**Hand-over note: demonstration hand for prosthetics courses**

I visited a training provider that teaches robotics and prosthetics in schools. They want a left bionic hand on an arm socket, with a control glove: the hand copies a gloved left hand. Some presenters hold it by the socket. Others have lost their left hand below the elbow and wear it while a colleague wears the glove, so the socket must suit each wearer.

What they need:

- 300 sets a year. Works cost of at most 2,500 dollars a set, with tooling paid back in the first year.
- Adult size: at most 220 mm from wrist joint to longest fingertip, and 110 mm across the palm without the thumb.
- 770 g for hand, socket, battery and glove together.
- All five digits move, and the thumb also swings across the palm. Any full movement takes at most 1.2 s.
- Each fingertip lifts 0.4 kg. The hand grips a 66 mm drinks can with 50 N.
- Static limits: 32 N on a fingertip, 44 N across a finger, 40 N on the thumb, 152 N carried in the closed fingers, and 500 N leaning on the fist.
- Beyond those limits, damage should stay in a cheap part that a technician changes with hand tools.
- If power or the link fails, it keeps what it holds. Someone must still be able to open it.
- A 10-hour day with 500 grips on one charge. The classroom adapters give 12 to 24 V through a 5.5 × 2.1 mm plug.
- No cable between glove and hand.
- Sweat, damp hands and dust are normal.

The hand must unbolt from the socket at the wrist face that their workshop already uses: a 38 mm spigot under a 50 mm collar, with four M3 screws on a 45 mm circle.

---

## What 32 N on a fingertip does to a drive

The knuckle sits 32 mm behind the middle joint, and the pad's centre 39 mm beyond that. If the tip turns 0.87° for each degree of the knuckle, the pad's effective lever is 32 + 39 × 1.87 = 105 mm.

- Lifting 0.4 kg: 3.9 N × 105 mm = 0.41 N m.
- Static limit: 32 N × 105 mm = 3.4 N m, eight times as much.
- Leaning: 500 N shared by two fingers is 250 N × 32 mm = 8 N m each, in the closing direction.

So a small motor can move the hand, but something else must hold it.

## Where six motors fit, and what holds the grip

Four fingers, thumb swing and thumb bend make six drives. A 3 W coreless motor with gearhead and encoder is 46 mm long.

| Choice | Option | Result |
|---|---|---|
| Motor place | in the 32 mm finger segment | too short |
| | forearm, with cords | the wearer's limb is there |
| | **palm, and the bend motor in the thumb** | Ø12 mm motors fit a 21 mm knuckle pitch |
| Last stage | spur gears | 3.4 N m / 1050 = 3.2 mN m drives back a motor rated 1.9, friction aside |
| | screw and crank | over 78° its lever drops to cos 39° = 78 % at both ends |
| | **worm and sector** | constant lever, holds without current |
| Middle joint | its own motor | four more, 80 g |
| | **coupling links** | no motor, fixed motion |

The swing motor lies across the palm, where 46 mm would reach the shell. It is therefore a Ø14 mm type, 40 mm long.

## One worm unit, six times

A single-start worm of module 0.5 drives a sector cut as part of a 30-tooth wheel, at 11 mm centres. Its lead angle is atan(0.5 / 7) = 4.1°, low enough to lock while friction in the greased teeth stays above 0.07.

With a 35:1 gearhead the joint gets 1.9 mN m × 1050 × 0.295 = 0.59 N m, and twice that at peak. Lifting 0.4 kg against the return spring asks for about 0.5. The thumb's bend has 44:1 and 0.74 N m.

At 32 N the worm's thrust is 3.4 N m / 7.5 mm = 450 N. The gearhead should not see that, so the worm runs in two bronze bushes, with a 3 × 8 × 3.5 mm thrust bearing rated 590 N. The motor's D-shaft only slides into its tail.

A plain helical wheel would touch the worm in a point. The sector is throated, so the contact becomes a band. Its throat fits a worm 0.6 mm larger than the real one, which keeps side play from loading a tooth's end.

The worm's nose has a screwdriver slot. One turn moves the joint by 360 / 30 = 12°, so a grip opens without power.

## Fingers that fold off their drive

If the sector held a finger both ways, leaning would put 8 N m / 7.5 mm = 1,070 N on the teeth and the worm's front bush. So a finger's sector only pushes the drive pin shut, and a spring brings the finger back with 4 N when straight and 10 N in a fist. A finger that is leaned on folds until its jaws land on its bracket at 78.3°. The thumb's sectors drive both ways.

The drive pin is also the fuse. It is brass, with two Ø1.8 mm necks. At 61 N on the pad each neck bears 6.4 N m / 5.34 mm / 2 = 600 N, or 236 MPa in shear. A punch changes it.

Two crossed links of 31.6 mm bend the tip from 12° to 99° as the knuckle closes.

A side load of 44 N at 81 mm puts about 480 N on each knuckle bush, 53 MPa over 3 × 3 mm. Even soft phosphor bronze yields only above 120 MPa, so it takes that.

## A frame that takes 500 N and leaves room for motors

A deep box would fill the palm. The chassis is instead two low ribs between the wrist flange and the fingers' wall, with a strut above them. Leaning puts about 500 N × 47 mm / 25 mm = 0.94 kN on the strut, taken at the wrist. Pinned over 93.5 mm, a Ø5 mm aluminium rod buckles at 2.5 kN and a Ø4 mm one at 1.0 kN, so it is Ø5.

## Materials and processes at 300 sets

A dozen nylon shapes at an assumed 5,000 dollars a mould would add 200 dollars a set in the first year. Laser sintering needs no moulds, and each socket can follow its wearer's measure. Metal is cut from stock.

| Pieces | Material | Process and what it asks |
|---|---|---|
| Chassis, thumb base and carrier, first segments | 7075-T6 | milled, rounded inner corners |
| Brackets, tip spines, thumb body | 6061-T6 | milled |
| Wrist adapter, bearing caps | 6061-T6 | turned |
| Strut | 7075-T6 | turned, fine thread |
| Worm | 16MnCr5 | turned, case-hardened, hard-chromed |
| Sectors | stainless 420 | turned with the throat, teeth milled, hardened |
| Joint pins | stainless 420 | turned, hardened, ground |
| Bushes | phosphor bronze | turned |
| Links | stainless 301 | laser-cut, bent, reamed |
| Shells, socket, fingertips, covers, glove box | PA12 | sintered |
| Pads; thumb gaiter | nitrile; neoprene | pressed in simple moulds |

The fingers' gears run open, so they are stainless or chromed, run in waterproof grease, and have a drain under each worm. Bought parts include motors, bearings, battery, switch, jack, flex strips and a knitted glove.

## Socket, supply and glove

The socket narrows inside from 94 to 80 mm above the elbow, so it hangs without a strap. A 7.4 V, 1300 mAh pack sits in its wrist end under a screwed lid with a foam gasket. All six motors at rated current take 6 × 0.49 A × 7.4 V = 22 W.

Supply wires pass through the wrist to a board under the back shell. Each motor has its own six-wire lead. The bend motor's lead crosses both thumb joints in a slack loop through an eye in the gaiter. A wing of the board holds the aerial under nylon, away from the metal.

The glove carries one flex strip along each digit, and a strapped box with radio and cell. The thumb has two motions but one strip, so its swing follows its bend, not the gloved thumb's own swing.

The box charges over USB, which the classroom adapters' plug doesn't fit. Each set therefore needs a bought converter, which isn't in the model yet: a 5.5 × 2.1 mm socket that takes 12 to 24 V, and a USB lead for the box that gives 5 V. An output of 0.5 A is ample for a 250 mAh cell.

## Order of assembly and service

1. Front bush, worm, rear bush, thrust bearing and cap slide into each bracket. The sector drops in from above.
2. Each finger is built on its bracket. Motors go on the wall, then the finger modules over their shafts.
3. The thumb comes on its base, still without its tip and covers. Then follow strut, board, wrist adapter, thumb tip and socket.
4. Shells and thumb covers close last. They come off without disturbing the gaiter.

## Check against the brief

| Target | Verdict |
|---|---|
| 220 mm long, 110 mm wide | met: 198 and 97 mm |
| All digits move and copy the glove | missed in part: six drives move them, but the thumb's swing isn't sensed; the glove needs a sixth strip and a socket for it |
| 770 g | missed: estimated 870 g |
| 1.2 s | to be tested: finger 78 / 83 = 0.94 s, thumb swing 90 / 83 = 1.08 s, but a low battery slows both |
| 0.4 kg on a fingertip | to be tested: about 0.5 of 0.59 N m, if the gears reach the assumed 29.5 % efficiency |
| 50 N on a can | to be tested; estimate 57 N |
| 32, 44, 40 and 152 N | to be tested |
| 500 N on the fist | missed: by estimate, back shell and first segments have little to spare; if they give way, someone falls, so the segments must be thickened to a reserve fit for a person's weight, still to be worked out, and ribs and strut must hold as much without the shell |
| Damage in a cheap part | missed in part: the brass pin should go first when a pad is overloaded (to be tested), but side loads and leaning have no fuse. The tip spine must be narrowed to bend first sideways, and in a lean the first segment must give before bracket and chassis, but only beyond the reserve it needs to keep a person from falling; both loads have to be worked out |
| Holds without power, can be opened | to be tested; worm and release slot; the controller must also stop the motors when the link drops, which isn't shown yet |
| 10 hours, 500 grips | to be tested: 10 × 15 mA + 500 × 1.1 mAh = 700 of 1300 mAh; the glove's 250 mAh cell allows it 25 mA |
| Charging plug, wrist face, no cable | met on the hand (5.5 × 2.1 mm jack for 12 to 24 V; 38 mm spigot, 50 mm collar, four M3 on 45 mm; radio), but its battery lid and power board must come out to reach the wrist's screws, and the glove's box can't charge from the classroom plug until the converter is added |
| Fit to each wearer | to be tested at fitting |
| Sweat and dust | to be tested, once the return springs, link pins, coiled pins and outer screws, now plain or blackened steel, are stainless |
| 2,500 dollars, tooling | not costed; sintering and the shared worm unit serve it, but parts and moulds must be priced before release |

Weak spots, of which I accept the second and third, and the last only if the buyer agrees:

- When a drive pin shears, the thrust is 6.4 N m / 7.5 mm = 850 N, above the bearing's rating, and the joint pin is near yield. Both need a look when the pin is changed. That doesn't settle it: a stronger bearing and joint pin, or thinner necks that still bear 32 N, have to be worked out.
- The joint pin's wall beside its M2 thread is only 0.48 mm.
- The throated teeth are slow to mill.
- The set is 100 g too heavy: by estimate the hand takes 600 g of it, and the socket with its battery 200 g. Thicker parts will add to that. Will the buyer accept it, or pay for a lighter socket and frame?

The model that follows has neither the fist's reserve nor the weak points for side loads and leaning yet. To do next:

1. Size the fist's parts and load them on a rig; this holds up release.
2. Overload fingers to see what breaks first; this holds it up too.
3. Put the weight to the buyer, also before release.
4. Before release too, add the sixth strip, the converter, the stop on a lost link and the stainless parts, and price parts and moulds.

design.py (build123d, millimetres) builds the pieces and their assembly, and ends with product, the parts list, where each made piece names the folder of its shop programs. Its other words: bodies: what moves as one, the first standing still; joins: how the copies of a body hold; joints: a tree, each at 0 in the pose drawn; stops: copies that meet at the end of a range; loops: pins that close a linkage; couples: gears, screws, belts and cables; springs: their two ends; order: each copy with the way it comes from, and how far; show: about six seconds of the product at work; stands: false if it is held, hung or bolted down; mounted: what a wall, door or bench holds; slings: cloth or cord fast to two bodies; bends: pressed aside as the other moves; yearly: how many are made in a year; spec: the ratings, loads, sizes and flows of such a product; drives: what moves each axis; tools: tool points with their payload; harnesses: wires and cables with their ends, holds and runs, cut to length; tolerances: datums, sizes and fits that matter, by piece. Part 1 of 3:

FILE: design.py
"""A left bionic hand on its arm socket, and the sensor glove that commands it by radio.

Hand frame: X from the wrist to the fingertips, Y toward the thumb, Z out of the palm.
Each of the six driven joints is a worm unit with a frame of its own: origin on the pivot,
X along the worm and away from the motor, Z from the worm to the pivot.
"""

import math
from bisect import bisect
from functools import cache
from itertools import accumulate

from build123d import *


# ---------------------------------------------------------------- pose and axes
HAND = Pos(0, 0, 45.8) * Rot(0, 30, 0) * Rot(0, 0, -90)
GLOVE = Pos(262, -35, 143) * Rot(3, 14, -134)

KNUCKLE_PITCH, KNUCKLE_Z, FAN = 21, 5, 1
KNUCKLE_X = {"index": 114, "middle": 116, "ring": 115, "little": 112}
FINGERS = list(KNUCKLE_X)
FIRST_LENGTH, TIP_LENGTH = 32, 49
SWING_AT, CARRIER_LENGTH, THUMB_LENGTH = (38, 24, 12), 20, 90
POSE = {"index": 9, "middle": 71, "ring": 71, "little": 9, "thumb swing": 58, "thumb bend": 63}
# The controller's limits, inside the hard stops. The palm's edge falls away under the thumb, which bends fully at any swing; the bend homes first.
TRAVEL = {**{f: (0, 78) for f in FINGERS}, "thumb swing": (14, 104), "thumb bend": (15, 70)}
DRIVES, THUMB_IN_FIST = list(POSE), (40, 50)

# ---------------------------------------------------------------- worm unit
MODULE, TEETH, PRESSURE_ANGLE, BACKLASH = 0.5, 30, 20, 0.07
WORM_PITCH_D, WORM_D, WORM_FACE, WORM_HUB_D, WORM_BORE, WORM_SOCKET = 7, 7.8, 8, 5.6, 3.2, 5
LEAD = math.pi * MODULE
WORM_ROOT_D = WORM_PITCH_D - 2.5 * MODULE
PITCH_R = MODULE * TEETH / 2
CENTRES = WORM_PITCH_D / 2 + PITCH_R
DEDENDUM, SECTOR_R = 1.25 * MODULE, PITCH_R + 1.5 * MODULE
# The sectors are throated: rim and teeth wrap a worm a little larger than their own, so that side play puts no load on a tooth's end
OVERSIZE = 0.6
WRAP_R = (WORM_PITCH_D + OVERSIZE) / 2
THROAT_AT, THROAT_R = PITCH_R + WRAP_R, WRAP_R - MODULE
GAPS, MIDDLE_GAP = 13, -150  # teeth are cut only where the worm runs from stop to stop, evenly about this angle
HELIX = math.degrees(math.atan(MODULE / WORM_PITCH_D))  # the sector's teeth slant as the worm's thread does
SECTOR_WIDTH, SECTOR_EDGE, SECTOR_FLAT, SECTOR_FLAT_ANGLE = 4, 0.2, 3, 72
TOOTHED, DOG_R, DOG_DROP, DOG_HUB_R, DOG_CORNER = (-198, -80), 6.7, 0.5, 3.2, 1.05  # a finger's sector: teeth between these angles, then the dog
DOG_SAW_D, DOG_SAW_X = 10, 8.3
RELEASE_D, RELEASE_SINK, SLOT_SIZE, PLUG_D, DRAIN_D, DRAIN_X = 4.7, 0.5, 1, 3.5, 1.5, 3.5
SHAFT_D, SHAFT_LENGTH, SHAFT_FLAT, SHAFT_FLAT_LENGTH, SHAFT_PLAY = 3, 12, 1, 8, 0.1
BEARING_D, BEARING_WIDTH, BEARING_X, THRUST_WIDTH, THRUST_WASHER, JOURNAL_D = 8, 3, 4.5, 3.5, 1, 4.5
SEAT_X, SEAT_WIDTH, SEAT_TOP, SEAT_BOTTOM, SEAT_WALL, PILOT_D = -13.5, 16, 3.4, -18, 4, 5
MOTOR_X = SEAT_X - SEAT_WALL
BLOCK_X, TONGUE_WIDTH, NOSE_X, NOSE_TOP, NOSE_BOTTOM = -7, 10.5, 9.3, -5.8, -16.2
SLOT_WIDTH, SLOT_BACK, MESH_WINDOW, MESH_FLOOR = 4.3, -10.4, 16, -7.8
RELIEF_D, RELIEF_DEPTH, CAP_BORE, CAP_SPIGOT, CAP_LENGTH = 6.5, 0.5, 3.2, 2, 1.2
THRUST_X = SEAT_X + CAP_LENGTH
REAR_BUSH_X = THRUST_X + THRUST_WIDTH + 0.1
SEAT_SCREW_Y, SEAT_THREAD, MOTOR_SCREW_Y = 5, 4.7, 4.75
MOTOR_SINK_D = 3.8  # the largest ISO 7046 M1.6 head, 3 x 1, lies 0.1 under the seat
GEARHEAD_D, GEARHEAD_LENGTH, ENCODER_LENGTH = 12, 13, 5
SHAFT_ROOT, PLANET_CARRIER_D, PLANET_CARRIER_THICK = 5, 6, 1  # inside the gearhead
MOTOR_LONG, MOTOR_SHORT = (12, 28), (14, 22)  # diameter and length of the motor can

# ---------------------------------------------------------------- pivots
PIN_D, PIN_HEAD_D, PIN_HEAD, PIN_THREAD, DOWEL_D, DOWEL_LENGTH = 3, 5, 0.8, 4.8, 2, 16
RUN, PRESS, LEAD_IN = 0.03, 0.02, 0.3  # running clearance, interference, lead-in chamfer
FORK_WIDTH, FORK_GAP = 17, 13
BUSH_D, BUSH_LENGTH, FLANGE_D, END_PLAY = 4, 3, 5, 0.05
WORM_TAIL, WORM_NOSE = THRUST_X + THRUST_WIDTH + END_PLAY, NOSE_X - RELEASE_SINK
WORM_HUB = (REAR_BUSH_X + BEARING_WIDTH + END_PLAY, BEARING_X - END_PLAY)
DRIVE_PIN, GUARD_PINS, HOME_PIN, HOME_PIN_LENGTH = (5.2, -1.2), [(12.5, -9.5), (15.7, -9.5)], (-4.7, 2.7), 10
# The drive pin: shank, shear necks, and the land that is pressed in
SHANK_D, NECK_D, NECK_WIDTH, LAND_D, LAND_LENGTH = 1.99, 1.8, 0.4, DOWEL_D + PRESS, 4
JAW_X, JAW_Z, JAW_GAP, JAW_R = (3.6, 8.1), (-3.8, 1), 4.1, 1.6  # a fork's jaws hold the drive pin right beside the sector
LINK_PIN_HEAD_D, LINK_PIN_HEAD, CLIP_GROOVE_D, CLIP_THICK, LINK_PIN_END = 3.2, 0.6, 1.5, 0.4, 1.05

# ---------------------------------------------------------------- finger
ANCHOR, CRANK, LINK_LENGTH = (-4.6, 8.7), (-8.4, -2.5), 31.6  # the link's pins on bracket and spine
LINK_THICK, LINK_WIDTH, LINK_EYE_D, LINK_KNEES, LINK_BEND_R = 1.2, 2.8, 4.6, (6.2, 19), 5
SPINE_WIDTH, HOOK_SLOT, HOOK_SLOT_X = 8, 1, -4
SPINE_HOLES = [((10.5, -4.2), 6), ((22.5, -4.6), 6), ((34, -3.6), 5)]  # they lighten the tip
LINK_Y = (SLOT_WIDTH / 2 - END_PLAY - LINK_THICK, SPINE_WIDTH / 2 + END_PLAY)  # inner face at each eye
SPACER_D, SPACER_BORE, SPACER_LENGTH = 4, 2.1, 1.7
SPRING_D, SPRING_WIRE, SPRING_COILS, SPRING_TENSION = 7.6, 0.7, 15, 3  # close-wound on a mandrel, with that many N of initial tension
SPRING_LOOP, SPRING_ENDS = 5.4, (5.4, 4.1)  # the loops' mean diameter, and how far the rear and the front one stand out of the coil
SPRING_FREE = (SPRING_COILS + 1) * SPRING_WIRE + sum(SPRING_ENDS)
TIP_SCREWS, TIP_SCREW_SEAT = [(17, -2.2), (28, -2.2)], 7.4
PAD_LENGTH, PAD_WIDTH, PAD_THICK, PAD_CORNER, PAD_LIP, PAD_PROUD = 22, 14, 2.5, 4, 3, 1.3
FINGER_PAD, THUMB_PAD = Pos(39, 0, 4), Pos(-81.5, 0, -12.5) * Rot(0, -52, 180)
GUARD_END = 36
GUARD_TROUGH, TROUGH_WIDTH = [(21, -10.8), (27, -12.1), (34.5, -12.1), (GUARD_END + 0.5, -10.8)], 4.5  # inside the guard, where the spring's coil swings down
SADDLE_EDGE, SADDLE_LIP, SADDLE_LIP_PROUD = [(4.2, -10), (10.2, 8)], 2, 0.5  # the fingertip's slanting rear edge, and the lip along it
DIMPLE_AT, DIMPLE_D, DIMPLE_DEPTH = (2.5, 0, -9.5), 4, 0.5  # in the spine's back

NOSE_SIDE = [(SEAT_X, SEAT_TOP), (SEAT_X, SEAT_BOTTOM), (BLOCK_X, SEAT_BOTTOM), (-4, NOSE_BOTTOM, 3), (NOSE_X, NOSE_BOTTOM, 1.2),
             (NOSE_X, NOSE_TOP, 0.5), (SEAT_TOP, NOSE_TOP, 1.6)]
# A finger that is leaned on folds off its sector, at any angle, until its jaws land on the lugs' front faces, so the teeth stay unloaded.
# 500 N on one finger alone presses these faces with 190 MPa
FIST_STOP = TRAVEL["index"][1] + 0.3
STOP_FACE = [tuple(Vector(x, JAW_Z[1]).rotate(Axis.Z, FIST_STOP))[:2] for x in (6.2, 10.3)]
LUG_SIDE = [(SEAT_TOP, 3, 2.8), (-1.1, 3, 1.6), (-1.1, 5.8, 1.6), STOP_FACE[0], (*STOP_FACE[1], 2), (-4, 11.2, 4), (-8.1, 11.2, 2.4), (-8.1, SEAT_TOP, 1.6)]
NOTCH_SIDE = [(SEAT_TOP, SEAT_TOP, 3.2), (-0.5, SEAT_TOP, 3), (-6.8, 1.2, 1.6), (-6.9, SEAT_TOP)]  # lets the carrier's jaws swing past upright
SEGMENT_SIDE = [(-5.5, 5.5, 5.4), (-5.5, -5.5, 5), (7, -12, 6), (24, -12, 8), (37, -4, 5), (37, 5, 4.8), (27, 5, 3.2),
                (23.5, 7.5, 3), (15, 7.5, 6), (9, 5.5, 8)]
BRIDGE_X, BRIDGE_Z, SEGMENT_EDGE = (15.5, 23.5), 5, 0.8
SPINE_SIDE = [(-10.6, -0.3, 2.1), (-10.6, -3.4, 2.4), (-5, -9.5, 5), (29, -9.5, 20), (45, -4.6, 1), (45, -2, 1), (33, 1, 6),
              (5.5, 1, 2.2), (2.5, 3.8, 3), (-1.5, 3.8, 3), (-4.7, -4.2, 1.6), (-7.2, -0.3, 2)]  # in a fist the notch takes the spring's last coil

# Sculpted bodies are rows: x, y from and to, z from and to, fullness (above, below), height of the widest line,
# and for the palm how much its top leans across and how deep it is hollowed.
FINGERTIP_ROWS = [(4, -8.5, 8.5, -8, 5, (4, 3), -1), (16, -9, 9, -8, 5, (4, 3), -1), (30, -9, 9, -7.5, 5.3, (5, 3), -0.5),
                  (41, -9, 9, -5, 5.6, (5, 3), 1), (TIP_LENGTH, -8.8, 8.8, -3.6, 5.8, (5, 3), 1.5)]

# ---------------------------------------------------------------- thumb
WEB_X, CHEEK_R, GROOVE_WIDTH, GROOVE_DEPTH = 8.5, 5.3, 1.6, 0.8  # the carrier, and the groove round it for the gaiter
CARRIER_SIDE = [(-CHEEK_R, -CHEEK_R, 5.2), (6.5, -CHEEK_R, 2), (WEB_X, -FORK_WIDTH / 2), (CARRIER_LENGTH + CHEEK_R, -FORK_WIDTH / 2),
                (CARRIER_LENGTH + CHEEK_R, -FORK_GAP / 2), (CARRIER_LENGTH - JAW_X[0], -FORK_GAP / 2, JAW_R),
                (CARRIER_LENGTH - JAW_X[0], -JAW_GAP / 2), (CARRIER_LENGTH - WEB_X - 1, -JAW_GAP / 2, JAW_R)]
CARRIER_SIDE += [(x, -z, *r) for x, z, *r in reversed(CARRIER_SIDE)]
RAIL_Y, RAIL_Z, RAIL_END = (6.3, 9), (-15, -6), -63
COVER_SCREWS_X, COVER_SCREW_SEAT, THUMB_TIP_SCREWS_X, THUMB_TIP_SCREW_SEAT = (-24, -43), 12.5, (-55, -60), 10.4
RAIL_SCREW_Z = sum(RAIL_Z) / 2
COVER_WALL, COVER_END, COVER_MOUTH = 1.5, -52, (-12, -7.5)
COVER_ROWS = [(COVER_END, -18, 18, -21.5, 20, (2, 2.6), -1), (-38, -17, 17, -21, 16, (2, 2.6), -3), (-20, -14, 14, -21, 10, (2.3, 3.5), -7),
              (-6, -13.5, 13.5, -21, 9, (2.7, 3.4), -7), (11.5, -12.5, 12.5, -20.5, 8, (2.7, 2.8), -7)]
COVER_ENDS = dict(start=(4, "flat"), end=(6, "flat"))  # the root stands fuller, round a worm unit like the fingers'
COVER_ROOT, COVER_EYE_Z = 8.7, 5.5  # how near the cover comes to the gaiter, from the bend pivot; the round notch beside the tip
COVER_VENT, COVER_VENT_D = (12, -15.5), 2.5  # in the far end, toward the thumb's back
CREASE_X, CREASE_DEPTH = (-73, -71.5), 0.7  # round the tip, behind its pad
THUMB_TIP_ROWS = [(-THUMB_LENGTH, -9, 9, -22.5, -8.5, (5, 4), -15), (-76, -10, 10, -20.5, -2.9, (5, 4), -11.5),
                  (-64, -11, 11, -19.5, 2.2, 4, -9), (COVER_END - 0.2, -11, 11, -19.5, 3, 4, -9)]
THENAR = Pos(*SWING_AT) * Rot(POSE["thumb swing"] - 90, 0, 0)  # Z along the carrier
THENAR_R, THENAR_TOP, GAITER_R, GAITER_SEAT = 27.6, -1.5, 25.5, -3
HOOK_R, HOOK_BARB, HOOK_BEAD, HOOK_HEIGHT = 23.2, 0.7, 1.3, 2.4  # the ring that the gaiter's foot is pushed over
RING_BORE, RING_FLANGE, RING_LEG = 21.8, 1.5, 2.5
RING_SCREW = (MOTOR_X - RING_LEG, 0, 0)  # in the swing unit's frame
BEAD_R = 22.8  # as moulded; the ring stretches it by 2 %
CROWN = CARRIER_LENGTH / 2 - GAITER_SEAT
# From foot to neck the skin is 36 long; either end of the swing asks for 30
GAITER_OUTSIDE = [(GAITER_R, 0), (24.7, 10, 1.6), (21, 10, 1.6), (20.7, 5.6, 0.7), (18.9, 5.6, 0.7), (18.2, CROWN + 0.4, 3),
                  (14, CROWN + 0.4), (12, CROWN + GROOVE_WIDTH / 2), (0, CROWN + GROOVE_WIDTH / 2)]
GAITER_INSIDE = [(0, CROWN - GROOVE_WIDTH / 2), (12, CROWN - GROOVE_WIDTH / 2), (14, CROWN - 0.5), (17.4, CROWN - 0.5, 2), (18.1, 4.8, 1.5), (21.4, 4.8, 1.5),
                 (21.8, 9.2, 0.7), (23.9, 9.2, 0.7), (24.3, HOOK_BEAD), (BEAD_R, HOOK_BEAD), (BEAD_R, 0)]
GAITER_NECK = 15  # stretched by 3 % in the carrier's groove
GAITER_EYE = (12.5, 0)  # where the thumb's lead passes

# ---------------------------------------------------------------- palm
SHELL_WALL, SEAM_Z, PALM_FRONT = 1.8, 7, 104.5
PALM_ROWS = [(0, -32, 30, -28, 28, 2.2, 0), (14, -33, 32, -27, 26, (2.3, 2.4), 0), (34, -39, 42, -26, 24, (2.6, 3.4), 0, 2, 1),
             (48, -43, 46, -25, 20.5, (3, 4.2), -7, -3.5, 0), (64, -45, 51, -25, 19.5, (3.3, 5), -5, -8.5, 7.5),
             (85, -45, 52, -25, 15, (3.1, 5), -7, -4.5, 1.5), (PALM_FRONT, -44, 49, -23, 16, (4, 5), -2)]
PALM_ENDS = dict(end=(5, "flat"), count=40)
SEAM_DIP = [(60, SEAM_Z + 1), (66, 2, 6), (90, 2, 6), (96, SEAM_Z + 1)]  # under the thumb
LIP_HEIGHT, LIP_X = 1.5, (40, 88)
POST_AT, POST_R, POST_WIDTH = (102, 12), 5, 3.5  # the small fins between the knuckles
FLOOR_Z, CROSS_TOP, RIB_TOP, RIB_Y, CROSS_X = -15.5, -12, -7, (19.5, 23), (29.5, 46.5)
FLANGE_X, FLANGE_WIDTH, CORNER_R, WALL_END = (8, 12), 36, 3.2, 8.5
FLANGE_NOTCH_X = (FLANGE_X[0], FLANGE_X[1] + 4)  # the notch for the flange's corner runs right through the collar round the gaiter
DRIVER_HOLE_D, DRIVER_HOLES = 4.5, [(s * 14.6, KNUCKLE_Z) for s in (1, -1)]
CHASSIS_TOP, RIB_NECK, SHELL_THREAD = 14, 86, 6.3
# The strut runs from an ear of the wrist flange, over the swing motor, to the fingers' wall; its Z is its axis
STRUT_D, STRUT_LENGTH, STRUT_SLOPE, EAR_WIDTH, EAR_TOP = 5, 93.5, 6, 11, 18
STRUT = Pos(FLANGE_X[0], -0.3, 13.5) * Rot(0, 90 + STRUT_SLOPE, 0)
STRUT_HEAD_D, STRUT_HEAD, STRUT_CONE, STRUT_PLAY = 6, 1.8, 118, 0.2  # its head lies in the cone that a drill leaves in the ear
STRUT_PITCH, STRUT_THREAD, STRUT_TAP = 0.5, 5, 8  # its nose's fine thread, and how far the tap runs through the wall
STRUT_NOSE = STRUT * Pos(0, 0, STRUT_LENGTH - STRUT_THREAD)
BASE_Y, BASE_Z = (-4, SWING_AT[1] + SEAT_X), (-13, -7.5)  # foot of the thumb's base
BASE_SCREWS = [(SWING_AT[0] + dx, 0.5) for dx in (-4.5, 4.5)]
BASE_SIDE = [(BASE_Y[0], BASE_Z[0]), (BASE_Y[1], BASE_Z[0]), (BASE_Y[1], SWING_AT[2] + SEAT_TOP), (BASE_Y[1] - SEAT_WALL, SWING_AT[2] + SEAT_TOP, 1),
             (BASE_Y[1] - SEAT_WALL, BASE_Z[1], 2.1), (BASE_Y[0], BASE_Z[1], 1)]
BOARD_THICK, BOARD_TOP, BOARD_PAD, KEY_HOLE_D = 1.2, -17.5, 6, 2.7
BOARD_SCREWS = [(x, s * sum(RIB_Y) / 2) for x in (36, 82) for s in (1, -1)]
# A wing of the board holds the radio's aerial out under the nylon shell, 20 from the chassis and 10 from the nearest motor
AERIAL_AT = (77, 45.5)
HAND_BOARD_OUTLINE = [(12.5, -20.5), (26, -20.5), (32, -26.5), (92, -26.5), (92, 34), (86, AERIAL_AT[1]), (68, AERIAL_AT[1]), (56, 26.5),
                      (32, 26.5), (26, 20.5), (12.5, 20.5)]
MOTOR_SOCKETS = {"index": (17, 13), "middle": (24.5, 15), "ring": (24.5, -5), "little": (24.5, -15), "thumb swing": (17, -13), "thumb bend": (24.5, 5)}
POWER_PADS = (18, 0)
# The low-battery lamp and the sounder lie under the board, behind a light pipe and a hole in the back shell
WARNING_AT, SOUNDER_AT, SOUND_HOLE_D, PIPE_D, PIPE_HEAD_D, PIPE_LENGTH, PIPE_SEAT = (85, 2), (85, 12), 1.5, 2.8, 3.3, 4.8, -24.6
SIDE_SCREW_Z, SIDE_SCREW_GRIP, TOP_SCREW_GRIP, COLLAR_SCREW_GRIP = -16.5, 2.5, 4, 3
COLLAR_SCREW_X, COLLAR_SCREW_ANGLES = 4.5, (30, 150, -30, -150)

# ---------------------------------------------------------------- wrist and socket
# Bolted wrist face: 38 spigot under a 50 collar, four M3 on a circle of 45
COLLAR_D, SPIGOT_D, SPIGOT_LENGTH, SOCKET_PCD = 50, 38, 4, 45
WRIST_BORE, WRIST_PILOT_D, WRIST_PILOT, WRIST_PCD, WRIST_RECESS_D = 15, 18, 2, 25, 32
SOCKET_WALL, SOCKET_FRONT = 2.5, 4
CLAMP_WIDTH, CLAMP_ANGLE, CLAMP_THICK = 6.4, 110, 2
# The far end narrows from 94 to 80 inside, and closes in above the elbow's epicondyles: the prosthesis hangs by this waist
SOCKET_ROWS = [(-142, -54, 37, -40, 40, 2.3, 0), (-132, -51, 34, -37.6, 37.6, 2.3, 0),
               (-112, -61, 38, -40, 40, 2.3, 0), (-80, -59, 37, -39, 39, 2.3, 0), (-40, -54, 36, -38, 38, 2.3, 0),
               (-27, -51, 35.3, -36.5, 36.5, 2.3, 0), (-12, -41, 33, -32, 32, 2.3, 0), PALM_ROWS[0]]
SCOOP_X, SCOOP_Y, SCOOP_R, RIM_WIDTH, RIM_HEIGHT = -40, (-42, 21), 18, 5, 1
LID_X, LID_THICK, LID_Y, LID_SCREWS, LID_SINK = -34.5, 5, -8.5, [(y, z) for y in (-22, 22) for z in (-25, 25)], 2.2
LID_SIZE, LID_PLAY, LID_EAR_R = (79, 68), 0.3, 5.4
LID = Plane((LID_X - LID_THICK, LID_Y, 0), x_dir=(0, -1, 0), z_dir=(-1, 0, 0)).location  # Z toward the elbow
LEDGE_OPENING, LEDGE_THICK, LEDGE_LAND, GASKET_WIDTH, GASKET_THICK, GASKET_GROOVE = (70, 57), 3.2, 1.2, 2.8, 1.5, 1
PACK_SIZE, PACK_GAP = (52, 35, 14), 1.5
# Switch, jack and charge lamp sit outside, in a pod on the back of the wrist; the panel's Z points out
PANEL = Pos(-21, -7, -37.5) * Rot(0, 165, 90)
POD_SIZE, POD_BLEND, PANEL_THICK, GUARD_HEIGHT, SWITCH_AT, SWITCH_BODY, JACK_AT = (46, 21), 3, 2.5, 5.5, (8, 0), (19, 12.7), (-11.5, 0)
LAMP_AT, LAMP_D, LAMP_FLANGE, LAMP_LEGS = (-18.4, 5.9), 3, 1, 4
BAY = Plane((-9, 0, 0), x_dir=(0, -1, 0), z_dir=(-1, 0, 0)).location  # underside of the power board
POWER_BOARD_OUTLINE = [(-26, -10), (-17, -19.5), (24, -19.5), (33, -9), (33, 9), (24, 19.5), (3.5, 19.5), (3.5, -3.5, 3), (-3.5, -3.5, 3),
                       (-3.5, 12), (-24, 12), (-26, 10)]
POWER_BOARD_SCREWS = [(-22.5, 6), (-22.5, -6), (29.5, 0)]

# ---------------------------------------------------------------- glove: X toward the fingers, Z out of the back
KNIT, CUFF_WIDTH, CUFF_HEIGHT = 1, 64, 49
MITT_ROWS = [(-49, -CUFF_WIDTH / 2, CUFF_WIDTH / 2, -CUFF_HEIGHT / 2, CUFF_HEIGHT / 2, 2.2, 0),
             (-2, -CUFF_WIDTH / 2, CUFF_WIDTH / 2, -CUFF_HEIGHT / 2, CUFF_HEIGHT / 2, 2.2, 0),
             (20, -45, 35, -22, 18, 2.4, -3, -6, 0), (40, -54, 36, -20, 10, 2.8, -6, -10, 0),
             (58, -55, 36, -20, 6, 3, -8, -10, 0), (82, -53, 35, -20, 2, 3, -10, -9, 0)]
# Each digit: where its sensor starts, its heading, pitch and roll, its length from there, and how far its tip droops.
DIGITS = {"index": ((47, -44, 22), 0, 7, 8, 92, 3), "middle": ((54, -15, 14), 1, 12, -8, 90, 13),
          "ring": ((48, 9, 11), 5, 13, -12, 92, 8), "little": ((35, 31, 3), 3, 13, -20, 82, 0),
          "thumb": ((10, -46, -2), -4, 14, 65, 82, 2)}
DIGIT_R, SENSOR_LENGTH, SENSOR_WIDTH, SENSOR_THICK = 10, 73.7, 6.4, 0.5
GUIDE_R, GUIDE_ANGLE, GUIDE_THICK, SLEEVE_LENGTH, LOOP_LENGTH, LOOP_X = 7.5, 112, 0.5, 24, 6, 50
STRAP_X, STRAP_WIDTH, STRAP_THICK, STRAP_R, STRAP_FLAT, STRAP_GAP = -27, 38, 1.5, 25.6, 14, 1
STRAP_JOINT, TAB_WRAP, TAB_TAIL = 42, 48, 38  # degrees up the near side, degrees of overlap, free length
BOX_LENGTH, BOX_WIDTH, BOX_HEIGHT, BOX_WALL, BOX_CORNER, BOX_LID, KEEPER = 60, 52, 20, 1.6, 3, 2, 2
BOX = Pos(-32, 0, CUFF_HEIGHT / 2 + KEEPER + STRAP_THICK + 0.2)
BOX_NOSE, BOX_BEVEL, BOX_FOOT, BOX_FOOT_X = 5, 7, 8, (-27, -15)
BOX_SCREWS = [(sx * (BOX_LENGTH / 2 - 3.5), sy * (BOX_WIDTH / 2 - 3.5)) for sx in (1, -1) for sy in (1, -1)]
GLOVE_BOARD_Z, GLOVE_BOARD_SCREWS = 7, [(15, 11.5), (15, -11.5), (-24.5, 13.5), (-24.5, -13.5)]
GLOVE_BOARD_SIZE, GLOVE_BOARD_NOTCH = (56, 48), 5.2
SENSOR_SOCKETS = {"index": (28, -8, 0), "middle": (28, 0, 0), "ring": (28, 8, 0), "little": (18, 24, 90), "thumb": (18, -24, -90)}
USB_AT, SLIDER_AT = (-28, 0, 180), (7, -24, -90)  # on the board's edge: x, y, heading
CELL_SIZE, CELL_AT, CELL_SOCKET = (20, 30, 5), (-9.3, 8), (9, 18)

STANDING = (Align.CENTER, Align.CENTER, Align.MIN)
HANGING = (Align.CENTER, Align.CENTER, Align.MAX)
SIDES = (1, -1)


# ================================================================ sketch and feature helpers
def outline(corners):
    """A sketch through corners (u, v) or (u, v, radius)."""
    with BuildSketch() as sketch:
        Polygon(*[c[:2] for c in corners], align=None)
        for u, v, *radius in corners:
            if radius:
                fillet(sketch.vertices().sort_by_distance((u, v, 0))[0], radius[0])
    return sketch.sketch


def across(corners, width, mode=Mode.ADD):
    """Extrudes a side view (x, z) evenly to both sides."""
    extrude(Plane.XZ * outline(corners), width / 2, both=True, mode=mode)


def plan(corners, z0, z1, mode=Mode.ADD):
    """Extrudes a plan view (x, y) from z0 up to z1."""
    extrude(Plane.XY.offset(z0) * outline(corners), z1 - z0, dir=(0, 0, 1), mode=mode)


def turned(corners, at=Location(), mode=Mode.ADD):
    """Revolves a half section (radius, z) about the Z axis of a place."""
    revolve(at * (Plane.XZ * outline(corners)), Axis.Z.located(at), mode=mode)


def block(xs, ys, zs, mode=Mode.ADD):
    with Locations((min(xs), min(ys), min(zs))):
        Box(*(abs(b - a) for a, b in (xs, ys, zs)), align=Align.MIN, mode=mode)


def boss(at, along, d, length, mode=Mode.ADD):
    with Locations(Plane(tuple(at), z_dir=tuple(along))):
        Cylinder(d / 2, length, align=STANDING, mode=mode)


def hole(at, along, d, depth, sink=0):
    """A hole from a point inward, with a 90 degree countersink of that diameter."""
    boss(at, along, d, depth, Mode.SUBTRACT)
    if sink:
        with Locations(Plane(tuple(at), z_dir=tuple(along))):
            Cone(sink / 2, d / 2, (sink - d) / 2, align=STANDING, mode=Mode.SUBTRACT)


def cross_hole(xz, d, width, lead_in=0):
    """A hole along Y through a piece of that width, chamfered at both mouths."""
    for s in SIDES:
        hole((xz[0], s * width / 2, xz[1]), (0, -s, 0), d, width / 2, lead_in and d + 2 * lead_in)


def both_ways(half):
    return (-half, half)


def spot(place, x=0, y=0, z=0):
    return list((place * Pos(x, y, z)).position)


def way(place, x, y, z):
    return list((place * Pos(x, y, z)).position - place.position)


def facing(at, out):
    """A place whose Z points out of the work, as a screw's does."""
    return Plane(tuple(at), z_dir=tuple(out)).location


# ================================================================ sculpted bodies
def section(x, y0, y1, z0, z1, above, below, mid, lean, hollow):
    """A superellipse across X; its top may lean toward +Y and dip in the middle."""
    y, half, edges = (y0 + y1) / 2, (y1 - y0) / 2, []
    for high, power, shaped in ((z1 - mid, above, 1), (z0 - mid, below, 0)):
        fine = []
        for k in range(401):
            t = k * math.pi / 400
            u = math.copysign(abs(math.cos(t)) ** (2 / power), math.cos(t))
            rise = math.sin(t) ** (2 / power) if 0 < k < 400 else 0
            fine.append((x, y + half * u, mid + rise * (high + shaped * (lean * u - hollow * (1 - u * u) ** 2))))
        run = [0, *accumulate(math.dist(a, b) for a, b in zip(fine, fine[1:]))]
        points = [fine[0]]
        for k in range(1, 12):
            i = bisect(run, s := run[-1] * k / 12) - 1
            points.append(tuple(a + (b - a) * (s - run[i]) / (run[i + 1] - run[i]) for a, b in zip(fine[i], fine[i + 1])))
        ends = [Vector(0, 0, math.copysign(run[-1] / 12, s * high)) for s in SIDES]
        edges.append(Edge.make_spline([Vector(p) for p in (*points, fine[-1])], ends, parameters=list(range(13)), scale=False))
    return Wire(edges)


def rounded(row, depth, how):
    """Rows that close an end over that depth: a "dome", or "flat" with a rounded edge."""
    x, y0, y1, z0, z1, above, below, mid, lean, hollow = row
    y, rows = (y0 + y1) / 2, []
    for f in (0.12, 0.2, 0.3, 0.4, 0.5, 0.6, 0.7, 0.8, 0.87, 0.93, 0.97, 0.99, 1):
        k, edge = (f, 0) if how == "dome" else (1, abs(depth) * (1 - f))
        rows.append((x + depth * (1 - math.sqrt(1 - f * f)), y + (y0 - y) * k + edge, y + (y1 - y) * k - edge,
                     mid + (z0 - mid) * k + edge, mid + (z1 - mid) * k - edge, above, below, mid, lean * k, hollow * k))
    return rows


def even(rows, count):
    """Rows at even steps, on curves through the given ones that never overshoot them."""
    steps = [math.hypot(b[0] - a[0], max(abs(v - u) for u, v in zip(a[1:5], b[1:5]))) for a, b in zip(rows, rows[1:])]
    rates = [[(v - u) / h for u, v in zip(a, b)] for a, b, h in zip(rows, rows[1:], steps)]
    slopes = [rates[0], *([2 * p * q / (p + q) if p * q > 0 else 0 for p, q in zip(a, b)] for a, b in zip(rates, rates[1:])), rates[-1]]
    out = []
    for i in range(count):
        s, k = i * sum(steps) / (count - 1), 0
        while k < len(steps) - 1 and s > steps[k]:
            s, k = s - steps[k], k + 1
        t, h = s / steps[k], steps[k]
        out.append([(1 + 2 * t) * (1 - t) ** 2 * a + t * (1 - t) ** 2 * h * p + t * t * (3 - 2 * t) * b + t * t * (t - 1) * h * q
                    for a, b, p, q in zip(rows[k], rows[k + 1], slopes[k], slopes[k + 1])])
    return out


def sculpted(rows, wall=0, start=None, end=None, count=32):
    """A smooth solid along X through rows; with a wall, the room inside it, which runs past an open end."""
    rows = [(*r[:5], *(r[5] if isinstance(r[5], tuple) else (r[5], r[5])), r[6], *(r[7:] or (0, 0))) for r in rows]
    near = [(rows[max(k - 1, 0)], rows[min(k + 1, len(rows) - 1)]) for k in range(len(rows))]
    rows = [(r[0], *(r[i] + wall * math.hypot(1, (b[i] - a[i]) / (b[0] - a[0])) * (1 if i % 2 else -1) for i in range(1, 5)), *r[5:])
            for r, (a, b) in zip(rows, near)]
    for s, how in ((1, start), (-1, end)):
        first, *rest = rows[::s]
        first = (first[0] + s * (wall if how else -bool(wall)), *first[1:])
        rows = ((rounded(first, s * max(how[0] - wall, 1), how[1]) if how else [first]) + rest)[::s]
    return Solid.make_loft([section(*r) for r in even(rows, count)])


# ================================================================ places
def knuckle(finger):
    """A finger's worm unit in the hand frame."""
    k = 1.5 - FINGERS.index(finger)
    return Pos(KNUCKLE_X[finger], k * KNUCKLE_PITCH, KNUCKLE_Z) * Rot(0, 0, k * FAN)


SWING_UNIT = Pos(*SWING_AT) * Rot(0, 0, 90)
BEND_FORK = Plane((CARRIER_LENGTH, 0, 0), x_dir=(-1, 0, 0), z_dir=(0, -1, 0)).location  # the carrier's second fork
ALONG_X, ALONG_Y = Rot(0, 90, 0), Rot(-90, 0, 0)  # lay a turned piece's axis there
DOG = Rot(0, 0, math.degrees(math.atan2(DRIVE_PIN[1], DRIVE_PIN[0])))  # on a sector, with X toward the drive pin

UNIT = {**{f: HAND * knuckle(f) for f in FINGERS}, "thumb swing": HAND * SWING_UNIT}
FORK = {d: UNIT[d] * Rot(0, -POSE[d], 0) for d in UNIT}
FORK["thumb bend"] = FORK["thumb swing"] * BEND_FORK
UNIT["thumb bend"] = THUMB = FORK["thumb bend"] * Rot(0, POSE["thumb bend"], 0)


def middle_angle(knuckle_angle):
    """How far the crossed links bend the middle joint."""
    x, _, z = spot(Pos(-FIRST_LENGTH, 0, 0) * Rot(0, knuckle_angle, 0), ANCHOR[0], 0, ANCHOR[1])
    reach, crank = math.hypot(x, z), math.hypot(*CRANK)
    between = math.acos((reach ** 2 + crank ** 2 - LINK_LENGTH ** 2) / (2 * reach * crank))
    return math.degrees(math.atan2(z, x) + between - math.atan2(CRANK[1], CRANK[0])) % 360


def on_side(xz, y=0):
    return Pos(xz[0], y, xz[1])


def from_side(xz, y):
    """A place on a cheek, with Z pointing out of that side."""
    return on_side(xz, y) * Rot(math.copysign(90, -y), 0, 0)


def aimed(start, end):
    """The first place, turned about its Y until its X points at the second."""
    x, _, z = (start.inverse() * end).position
    return start * Rot(0, -math.degrees(math.atan2(z, x)), 0)


TIP = {f: FORK[f] * Pos(FIRST_LENGTH, 0, 0) * Rot(0, -middle_angle(POSE[f]), 0) for f in FINGERS}
LINK = {f: aimed(UNIT[f] * on_side(ANCHOR), TIP[f] * on_side(CRANK)) for f in FINGERS}
HOOK = DOWEL_D / 2 + SPRING_WIRE  # from a pin's axis to the outside of the loop round it
SPRING = {f: aimed(FORK[f] * on_side(DRIVE_PIN), TIP[f] * on_side(CRANK)) * Pos(-HOOK, 0, 0) * ALONG_X for f in FINGERS}
PIVOTS = [*FORK.values(), *TIP.values()]
LINK_PIVOTS = [LINK[f] * Pos(x, 0, 0) for f in FINGERS for x in (0, LINK_LENGTH)]
DIGIT = {d: Pos(*at) * Rot(0, 0, heading) * Rot(0, pitch, 0) * Rot(roll, 0, 0) for d, (at, heading, pitch, roll, *_) in DIGITS.items()}


def spring_length(finger):
    return math.dist(spot(FORK[finger] * on_side(DRIVE_PIN)), spot(TIP[finger] * on_side(CRANK))) + 2 * HOOK


def on_worm(drive, x, turning=False):
    """A place on a worm's axis; what turns with the worm stands so that its thread meets the sector's teeth."""
    return UNIT[drive] * Pos(x, 0, -CENTRES) * ALONG_X * Rot(0, 0, -TEETH * POSE[drive] * turning)


def radial(x, radius, angle):
    out = (0, math.cos(math.radians(angle)), math.sin(math.radians(angle)))
    return facing((x, radius * out[1], radius * out[2]), out)


# Mouths of the tapped holes that hold the shells, in the hand frame.
WALL_MIDDLE = SEAT_X - SEAT_WALL / 2
TOP_TAPS = [knuckle(f) * Pos(WALL_MIDDLE, 0, SEAT_TOP) for f in ("index", "little")]
SIDE_TAPS = [knuckle(f) * from_side((WALL_MIDDLE, SIDE_SCREW_Z), s * WALL_END) for f, s in (("index", 1), ("little", -1))]
COLLAR_TAPS = [radial(COLLAR_SCREW_X, COLLAR_D / 2, a) for a in COLLAR_SCREW_ANGLES]
WRIST_SCREWS, SOCKET_SCREWS = ([spot(place)[:2] for place in PolarLocations(pcd / 2, 4, 45)] for pcd in (WRIST_PCD, SOCKET_PCD))
PALM_SCREWS = [(p, TOP_SCREW_GRIP) for p in TOP_TAPS] + [(p, COLLAR_SCREW_GRIP) for p in COLLAR_TAPS[:2]]
BACK_SCREWS = [(p, SIDE_SCREW_GRIP) for p in SIDE_TAPS] + [(p, COLLAR_SCREW_GRIP) for p in COLLAR_TAPS[2:]]


def seat_holes(unit):
    """The holes of a wall that carries a worm unit and its motor: mouth, way in, diameter, countersink."""
    holes = [(0, -CENTRES, PILOT_D, PILOT_D + LEAD_IN)]
    holes += [(s * SEAT_SCREW_Y, 0, 2.7, 0) for s in SIDES] + [(s * MOTOR_SCREW_Y, -CENTRES, 1.8, MOTOR_SINK_D) for s in SIDES]
    return [(spot(unit, SEAT_X, y, z), way(unit, -1, 0, 0), d, sink) for y, z, d, sink in holes]


# ================================================================ worm unit
def sector_slots():
    """The slot for the sector, and the window where it meets the worm."""
    with BuildSketch(Plane((SLOT_BACK + 12, 0, NOSE_TOP))) as slot:
        SlotOverall(24, SLOT_WIDTH)
    with BuildSketch(Plane.XY.offset(MESH_FLOOR)) as window:
        SlotOverall(MESH_WINDOW, SLOT_WIDTH)
    return slot.sketch, window.sketch


def bracket(with_lugs):
    with BuildPart() as part:
        across(NOSE_SIDE + (LUG_SIDE if with_lugs else NOTCH_SIDE), SEAT_WIDTH)
        for s in SIDES:
            block((BLOCK_X, 20), (s * TONGUE_WIDTH / 2, s * SEAT_WIDTH), (-20, 20), Mode.SUBTRACT)
            block((SEAT_X, BLOCK_X), (s * TONGUE_WIDTH / 2, s * SEAT_WIDTH), (SEAT_TOP, 20), Mode.SUBTRACT)
        # worm bore, with a shoulder for the worm's bush
        depth = BEARING_X + BEARING_WIDTH - SEAT_X
        hole((SEAT_X, 0, -CENTRES), (1, 0, 0), BEARING_D, depth, BEARING_D + 2 * LEAD_IN)
        hole((SEAT_X, 0, -CENTRES), (1, 0, 0), RELIEF_D, depth + RELIEF_DEPTH)
        hole((SEAT_X, 0, -CENTRES), (1, 0, 0), RELEASE_D, NOSE_X - SEAT_X)
        for slot in sector_slots():
            extrude(slot, 25, mode=Mode.SUBTRACT)
        cross_hole((0, 0), BUSH_D, TONGUE_WIDTH)
        if with_lugs:
            for at in (ANCHOR, HOME_PIN):
                cross_hole(at, DOWEL_D, TONGUE_WIDTH)
            hole((DRAIN_X, 0, -CENTRES), (0, 0, -1), DRAIN_D, BEARING_D)  # water and grit leave the worm's pocket here
        for s in SIDES:
            hole((SEAT_X, s * SEAT_SCREW_Y, 0), (1, 0, 0), 2.5, SEAT_THREAD)
            hole((SEAT_X, s * SEAT_SCREW_Y, 0), (1, 0, 0), 2.05, SEAT_THREAD + 0.8)
    return part.part


def make_finger_bracket():
    return bracket(with_lugs=True)


def make_thumb_bracket():
    return bracket(with_lugs=False)


def groove_half_width(radius):
    return LEAD / 4 + (radius - WORM_PITCH_D / 2) * math.tan(math.radians(PRESSURE_ANGLE))


def make_worm():
    """Single start, right hand; it runs in two bushes of its own, and the motor's stock shaft slides into the D-socket in its tail.
    A grip presses the tail back on the thrust bearing, a knock presses the hub forward on the front bush.
    Without power, a 4 mm screwdriver in the slot of its nose opens a grip, by 12 degrees a turn."""
    root, over = WORM_ROOT_D / 2, WORM_D / 2 + 0.1
    with BuildPart() as groove:
        with BuildLine():
            Helix(LEAD, LEAD, WORM_PITCH_D / 2)
        with BuildSketch(Plane.XZ):
            Polygon(*[(r, s * groove_half_width(r)) for r, s in ((root, -1), (over, -1), (over, 1), (root, 1))], align=None)
        sweep(is_frenet=True)
    with BuildPart() as part:
        Cylinder(WORM_D / 2, WORM_FACE, rotation=(0, 0, 90))
        for turn in range(-3, 3):
            add(Pos(0, 0, turn * LEAD) * groove.part, mode=Mode.SUBTRACT)
        boss((0, 0, WORM_HUB[0]), (0, 0, 1), WORM_HUB_D, WORM_HUB[1] - WORM_HUB[0])
        boss((0, 0, WORM_TAIL), (0, 0, 1), JOURNAL_D - RUN, WORM_NOSE - WORM_TAIL)
        hole((0, 0, WORM_NOSE), (0, 0, -1), WORM_BORE, WORM_NOSE - WORM_TAIL - WORM_SOCKET)
        with BuildSketch(Plane.XY.offset(WORM_TAIL)):
            Circle((SHAFT_D + SHAFT_PLAY) / 2)
            split(bisect_by=Plane.YZ.offset(SHAFT_FLAT + SHAFT_PLAY / 2), keep=Keep.BOTTOM)
        extrude(amount=WORM_SOCKET, mode=Mode.SUBTRACT)
        block(both_ways(JOURNAL_D), both_ways(SLOT_SIZE / 2), (WORM_NOSE - SLOT_SIZE, WORM_NOSE), Mode.SUBTRACT)
    return part.part


def gap_flank(depth, z, side):
    """A point on a flank of the tooth gap that lies on X: the thread touches it that deep under the pitch line, and z off the mid-plane."""
    taper, twist = side * math.tan(math.radians(PRESSURE_ANGLE)), WRAP_R * math.tan(math.radians(HELIX))
    reach = WRAP_R + depth
    radius = math.hypot(reach, z)
    flank = side * (LEAD / 4 + BACKLASH / 2) - taper * (radius - WRAP_R) + twist * math.atan2(z, reach)
    contact = depth / (taper * reach / radius + twist * z / radius ** 2)
    return Vector(PITCH_R - depth, contact).rotate(Axis.Z, math.degrees((flank - contact) / PITCH_R))

def gap_section(z):
    """A tooth gap with a full-round root, z off the mid-plane."""
    working, root = (math.sqrt((WRAP_R + depth) ** 2 - z ** 2) - WRAP_R for depth in (MODULE, DEDENDUM))
    flanks = [[gap_flank(working - (working + DEDENDUM) * k / 5, z, s) for k in range(6)] for s in SIDES]
    with BuildSketch(Plane.XY.offset(z)) as sketch:
        with BuildLine():
            for flank in flanks:
                add(Edge.make_spline(flank, parameters=list(range(len(flank)))))
            ThreePointArc(flanks[0][0], (flanks[0][0] + flanks[1][0]).normalized() * (PITCH_R - root), flanks[1][0])
            Line(flanks[0][-1], flanks[1][-1])
        make_face()
    return sketch.sketch


@cache
def worm_wheel():
    """A throated wheel: its hollow flanks lie along the worm's thread."""
    with BuildPart() as gap:
        loft([gap_section((SECTOR_WIDTH + SECTOR_EDGE) * k / 6) for k in range(-3, 4)])
    with BuildPart() as part:
        Cylinder(SECTOR_R, SECTOR_WIDTH)
        chamfer(part.edges().filter_by(GeomType.CIRCLE), SECTOR_EDGE)
        Torus(THROAT_AT, THROAT_R, mode=Mode.SUBTRACT)
        span = (GAPS - 1) * 360 / TEETH
        with PolarLocations(0, GAPS, MIDDLE_GAP - span / 2, span, endpoint=True):
            add(gap.part, mode=Mode.SUBTRACT)
        Hole(PIN_D / 2)
        with Locations(DRIVE_PIN):
            Hole(DOWEL_D / 2)
    return part.part


def dog_outline():
    """What a finger's sector keeps of the wheel: hub, teeth, and the dog under the drive pin."""
    tail, front = (Vector(SECTOR_R + 1, 0).rotate(Axis.Z, angle) for angle in TOOTHED)
    heel, toe = (Vector(spot(DOG, math.sqrt(r ** 2 - DOG_DROP ** 2), -DOG_DROP)) for r in (DOG_HUB_R, DOG_R))
    root, step = tail.normalized() * DOG_HUB_R, front.normalized() * DOG_R
    with BuildSketch() as sketch:
        with BuildLine():
            for start, end in ((root, tail), (front, step), (toe, heel)):
                Line(start, end)
            for start, end in ((tail, front), (step, toe), (heel, root)):
                CenterArc((0, 0), start.length, start.get_signed_angle(Vector(1, 0)), end.get_signed_angle(start) % 360)
        make_face()
        for corner in (root, step, heel):
            fillet(sketch.vertices().sort_by_distance(corner)[0], DOG_CORNER)
    return sketch.sketch


def make_worm_sector():
    """It drives a finger one way only: the dog pushes the drive pin shut, and the spring brings the finger back after it.
    A push on the finger's back lifts the pin off its seat. The tail face meets the home pin one degree past the open finger."""
    with BuildPart() as part:
        add(worm_wheel())
        extrude(dog_outline(), SECTOR_WIDTH, both=True, mode=Mode.INTERSECT)
        hole(spot(DOG, DOG_SAW_X, 0, -HOOK_SLOT / 2), (0, 0, 1), DOG_SAW_D, HOOK_SLOT)  # for the spring's hook
    return part.part


def make_thumb_sector():
    """It drives the carrier both ways. A flat keeps the teeth from the thumb's lead."""
    with BuildPart() as part:
        add(worm_wheel())
        with Locations(Rot(0, 0, SECTOR_FLAT_ANGLE)):
            block((SECTOR_FLAT, 10), (-10, 10), (-5, 5), Mode.SUBTRACT)
    return part.part


DRIVE_PIN_SECTION = [((SHANK_D - LEAD_IN) / 2, -FORK_WIDTH), (SHANK_D / 2, LEAD_IN - FORK_WIDTH), (SHANK_D / 2, -LAND_LENGTH - LEAD_IN),
                     (LAND_D / 2, -LAND_LENGTH), (LAND_D / 2, 0)]
NECKS = [(s * SECTOR_WIDTH - FORK_WIDTH - NECK_WIDTH) / 2 for s in (-1, 1)]


def make_drive_pin():
    """The drive's fuse, pressed in flush and changed with a punch. Its necks give from 45 N on a straight finger's pad,
    and shear at 61 N, or 6.4 N m, when one tooth alone bears 1100 MPa."""
    with BuildPart() as part:
        turned(solid_of(DRIVE_PIN_SECTION))
        for z in NECKS:
            turned([(NECK_D / 2, z), (2, z), (2, z + NECK_WIDTH), (NECK_D / 2, z + NECK_WIDTH)], mode=Mode.SUBTRACT)
    return part.part


def make_bearing_cap():
    """Backs the thrust bearing; its spigot centres the unit on the motor's pilot hole."""
    r, pilot = (BEARING_D - RUN) / 2, (PILOT_D - RUN) / 2
    with BuildPart() as part:
        turned([(0, -CAP_SPIGOT), (pilot - LEAD_IN, -CAP_SPIGOT), (pilot, LEAD_IN - CAP_SPIGOT), (pilot, 0), (r, 0),
                (r, CAP_LENGTH - 0.2), (r - 0.2, CAP_LENGTH), (0, CAP_LENGTH)])
        Hole(CAP_BORE / 2)
    return part.part


def make_worm_bush():
    r = (BEARING_D - RUN) / 2
    with BuildPart() as part:
        turned(solid_of([(r, 0), (r, BEARING_WIDTH - 0.2), (r - 0.2, BEARING_WIDTH)]))
        Hole(JOURNAL_D / 2)
    return part.part


def bush_section(hub_width):
    """From the nose to the flange, which fills the gap between the hub and the fork."""
    r, flange = (BUSH_D + PRESS) / 2, (FORK_GAP - hub_width) / 2 - END_PLAY
    return [(r - 0.1, -BUSH_LENGTH), (r, LEAD_IN - BUSH_LENGTH), (r, 0), (FLANGE_D / 2, 0), (FLANGE_D / 2, flange)]


def solid_of(section_points):
    return [(0, section_points[0][1]), *section_points, (0, section_points[-1][1])]


def bush(hub_width):
    with BuildPart() as part:
        turned(solid_of(bush_section(hub_width)))
        Hole(PIN_D / 2)
    return part.part


def make_knuckle_bush():
    return bush(TONGUE_WIDTH)


def make_middle_bush():
    return bush(SPINE_WIDTH)


def pin_section(d, length, head_d, head, lead_in):
    r = (d - RUN) / 2
    return [(r - lead_in / 2, -length), (r, lead_in - length), (r, 0), (head_d / 2, 0), (head_d / 2, head)]


JOINT_PIN_SECTION = pin_section(PIN_D, FORK_WIDTH, PIN_HEAD_D, PIN_HEAD, LEAD_IN)
LINK_PIN_SECTION = pin_section(DOWEL_D, TONGUE_WIDTH + LINK_PIN_END, LINK_PIN_HEAD_D, LINK_PIN_HEAD, 0.2)
CLIP_GROOVE = (-TONGUE_WIDTH - 2 * END_PLAY - CLIP_THICK, -TONGUE_WIDTH - END_PLAY)


def make_joint_pin():
    # Hardened and ground: a sector bears on its middle, between the two bushes
    with BuildPart() as part:
        turned(solid_of(JOINT_PIN_SECTION))
        hole((0, 0, -FORK_WIDTH), (0, 0, 1), 2, PIN_THREAD)
        hole((0, 0, -FORK_WIDTH), (0, 0, 1), 1.6, PIN_THREAD + 1)
    return part.part


def make_link_pin():
    with BuildPart() as part:
        turned(solid_of(LINK_PIN_SECTION))
        # groove for a DIN 6799 1.5 ring
        z0, z1 = CLIP_GROOVE
        turned([(CLIP_GROOVE_D / 2, z0), (2, z0), (2, z1), (CLIP_GROOVE_D / 2, z1)], mode=Mode.SUBTRACT)
    return part.part


def make_link_spacer():
    with BuildPart() as part:
        Cylinder(SPACER_D / 2, SPACER_LENGTH)
        Hole(SPACER_BORE / 2)
    return part.part


# ================================================================ finger
def fork_room(x0, x1, radius):
    return outline([(x, s * FORK_GAP / 2, radius) for x, s in ((x0, -1), (x1, -1), (x1, 1), (x0, 1))])


def bridge_ends():
    return [fork_room(-9, BRIDGE_X[0], 3.2), fork_room(BRIDGE_X[1], 41, 3.2)]


def jaw_room():
    """In plan, what is cut away behind, between and before the jaws."""
    (x0, x1), cheek, jaw = JAW_X, FORK_GAP / 2, JAW_GAP / 2
    half = [(-9, cheek, JAW_R), (x0, cheek, JAW_R), (x0, jaw), (x1, jaw), (x1, cheek, JAW_R), (BRIDGE_X[0] - 1.5, cheek, JAW_R)]
    return outline(half + [(x, -y, *r) for x, y, *r in reversed(half)])


def make_first_segment():
    """Two cheeks, a bridge on the palm side, and two jaws: their heels meet the bracket as the open stop, their tops its lugs in a fist."""
    with BuildPart() as part:
        across(SEGMENT_SIDE, FORK_WIDTH)
        chamfer(part.faces().filter_by(Plane.XZ).edges(), SEGMENT_EDGE)
        for xs, zs in (((-10, 40), (-15, JAW_Z[0])), ((11, 40), JAW_Z), ((-10, 40), (JAW_Z[1], BRIDGE_Z))):
            block(xs, both_ways(FORK_GAP / 2), zs, Mode.SUBTRACT)
        extrude(Plane.XY.offset(JAW_Z[0]) * jaw_room(), JAW_Z[1] - JAW_Z[0], dir=(0, 0, 1), mode=Mode.SUBTRACT)
        for room in bridge_ends():
            extrude(Plane.XY.offset(BRIDGE_Z) * room, 5, dir=(0, 0, 1), mode=Mode.SUBTRACT)
        for x in (0, FIRST_LENGTH):
            cross_hole((x, 0), PIN_D, FORK_WIDTH, LEAD_IN)
        for at in (DRIVE_PIN, *GUARD_PINS):
            cross_hole(at, DOWEL_D, FORK_WIDTH)
    return part.part


def make_finger_guard():
    """The ribbed back of the first segment; the spring runs between its rails. In a fist the spine's heel backs its tail."""
    with BuildPart() as part:
        across([(10, -7.3), (10, -13.4, 1.5), (GUARD_END, -13.2, 1.2), (GUARD_END, -10.5), (GUARD_END - 3, -11.5), (24, -11.5), (21, -7.3)], FORK_GAP - 0.4)
        crown = outline([(-6.5, 0), (-6.5, -12.2), (-4, -13.6, 4), (4, -13.6, 4), (6.5, -12.2), (6.5, 0)])
        extrude(Plane.YZ * crown, 40, mode=Mode.INTERSECT)
        block((0, 40), both_ways(SPRING_D / 2 + 0.4), (-11, 0), Mode.SUBTRACT)
        across(GUARD_TROUGH, TROUGH_WIDTH, Mode.SUBTRACT)
        for k in range(3):
            cross_hole((16.5 + 5 * k, -15.4), 5, FORK_GAP)
        for at in GUARD_PINS:
            cross_hole(at, DOWEL_D, FORK_GAP)  # the ISO 8748 coiled pins grip in these holes
    return part.part


def link_blank(length):
    with BuildSketch() as sketch:
        Rectangle(length, LINK_WIDTH, align=(Align.MIN, Align.CENTER))
        with Locations((0, 0), (length, 0)):
            Circle(LINK_EYE_D / 2)
        fillet([v for v in sketch.vertices() if abs(v.Y) > 1], 2)
    return sketch.sketch


def make_coupling_link():
    """One leg of the V: joggled outward from the knuckle's slot to the side of the spine."""
    (x0, x1), (y0, y1), t, r = LINK_KNEES, LINK_Y, LINK_THICK, LINK_BEND_R
    shift = t * math.tan(math.atan2(y1 - y0, x1 - x0) / 2)
    with BuildPart() as part:
        plan([(-5, y0), (x0, y0, r + t), (x1, y1, r), (40, y1), (40, y1 + t), (x1 - shift, y1 + t, r + t), (x0 - shift, y0 + t, r), (-5, y0 + t)], -5, 5)
        extrude(Plane.XZ * link_blank(LINK_LENGTH), 10, both=True, mode=Mode.INTERSECT)
        for x in (0, LINK_LENGTH):
            cross_hole((x, 0), DOWEL_D, 20)
    return part.part


def make_tip_spine():
    with BuildPart() as part:
        across(SPINE_SIDE, SPINE_WIDTH)
        block((-15, HOOK_SLOT_X), both_ways(HOOK_SLOT / 2), (-12, 5), Mode.SUBTRACT)  # for the spring's hook
        cross_hole((0, 0), BUSH_D, SPINE_WIDTH)
        for at in (CRANK, *TIP_SCREWS):
            cross_hole(at, 2, SPINE_WIDTH)
        for at, d in SPINE_HOLES:
            cross_hole(at, d, SPINE_WIDTH)
        hole(DIMPLE_AT, (0, 0, 1), DIMPLE_D, DIMPLE_DEPTH)
    return part.part


def pad_core():
    """In side view, what a pad wraps round."""
    return [(-PAD_LENGTH, -2 * PAD_LIP), (PAD_LENGTH / 2 - PAD_THICK, -2 * PAD_LIP), (PAD_LENGTH / 2 - PAD_THICK, 0, 1), (-PAD_LENGTH, 0)]


def pad_recess(place):
    """The bed for a pad, open over the tip's end; the nylon round it stays under the rubber."""
    x, y = PAD_LENGTH / 2 + 0.1, PAD_WIDTH / 2 + 0.1
    with BuildPart(mode=Mode.PRIVATE) as bed:
        plan([(-x, -y, PAD_CORNER), (x + 5, -y), (x + 5, y), (-x, y, PAD_CORNER)], -PAD_LIP - 0.1, 12)
        across(pad_core(), 2 * PAD_WIDTH, Mode.SUBTRACT)
        block(both_ways(x + 5), both_ways(PAD_WIDTH), (PAD_THICK - PAD_PROUD, 12))
    add(place * bed.part, mode=Mode.SUBTRACT)


def screw_seat(place, depth, d=2.3, head=4.4):
    """A clearance hole under a place, and the room for the head above it."""
    hole(spot(place), way(place, 0, 0, -1), d, depth)
    hole(spot(place), way(place, 0, 0, 1), head, 15)


def make_fingertip():
    """A saddle over the spine, which stays bare along the finger's back."""
    with BuildPart() as part:
        add(sculpted(FINGERTIP_ROWS, end=(3, "flat")))
        with BuildPart():  # lip
            add(Pos(0, 0, SADDLE_LIP_PROUD + 0.2) * sculpted(FINGERTIP_ROWS, 0.2))
            across([(5, 0), *((x + SADDLE_LIP, z) for x, z in SADDLE_EDGE), (5, 8)], 30, Mode.INTERSECT)
        across([(0, -10), *SADDLE_EDGE, (0, 8)], 30, Mode.SUBTRACT)  # clears the first segment
        across([(0, -12), (45.2, -12), (45.2, -1.9), (33.4, 1.1), (0, 1.1)], SPINE_WIDTH + 0.2, Mode.SUBTRACT)
        pad_recess(FINGER_PAD)
        for at in TIP_SCREWS:
            for s in SIDES:
                screw_seat(from_side(at, s * TIP_SCREW_SEAT), 5)
    return part.part


def make_tip_pad():
    """Its lip turns down over the digit's end, so that a pinch closes rubber on rubber."""
    x, y = PAD_LENGTH / 2, PAD_WIDTH / 2
    with BuildPart() as part:
        plan([(-x, -y, PAD_CORNER), (x, -y, 2.2), (x, y, 2.2), (-x, y, PAD_CORNER)], -PAD_LIP, PAD_THICK)
        fillet(part.edges().group_by(Axis.Z)[-1], 1.8)
        across(pad_core(), 2 * PAD_WIDTH, Mode.SUBTRACT)
    return part.part
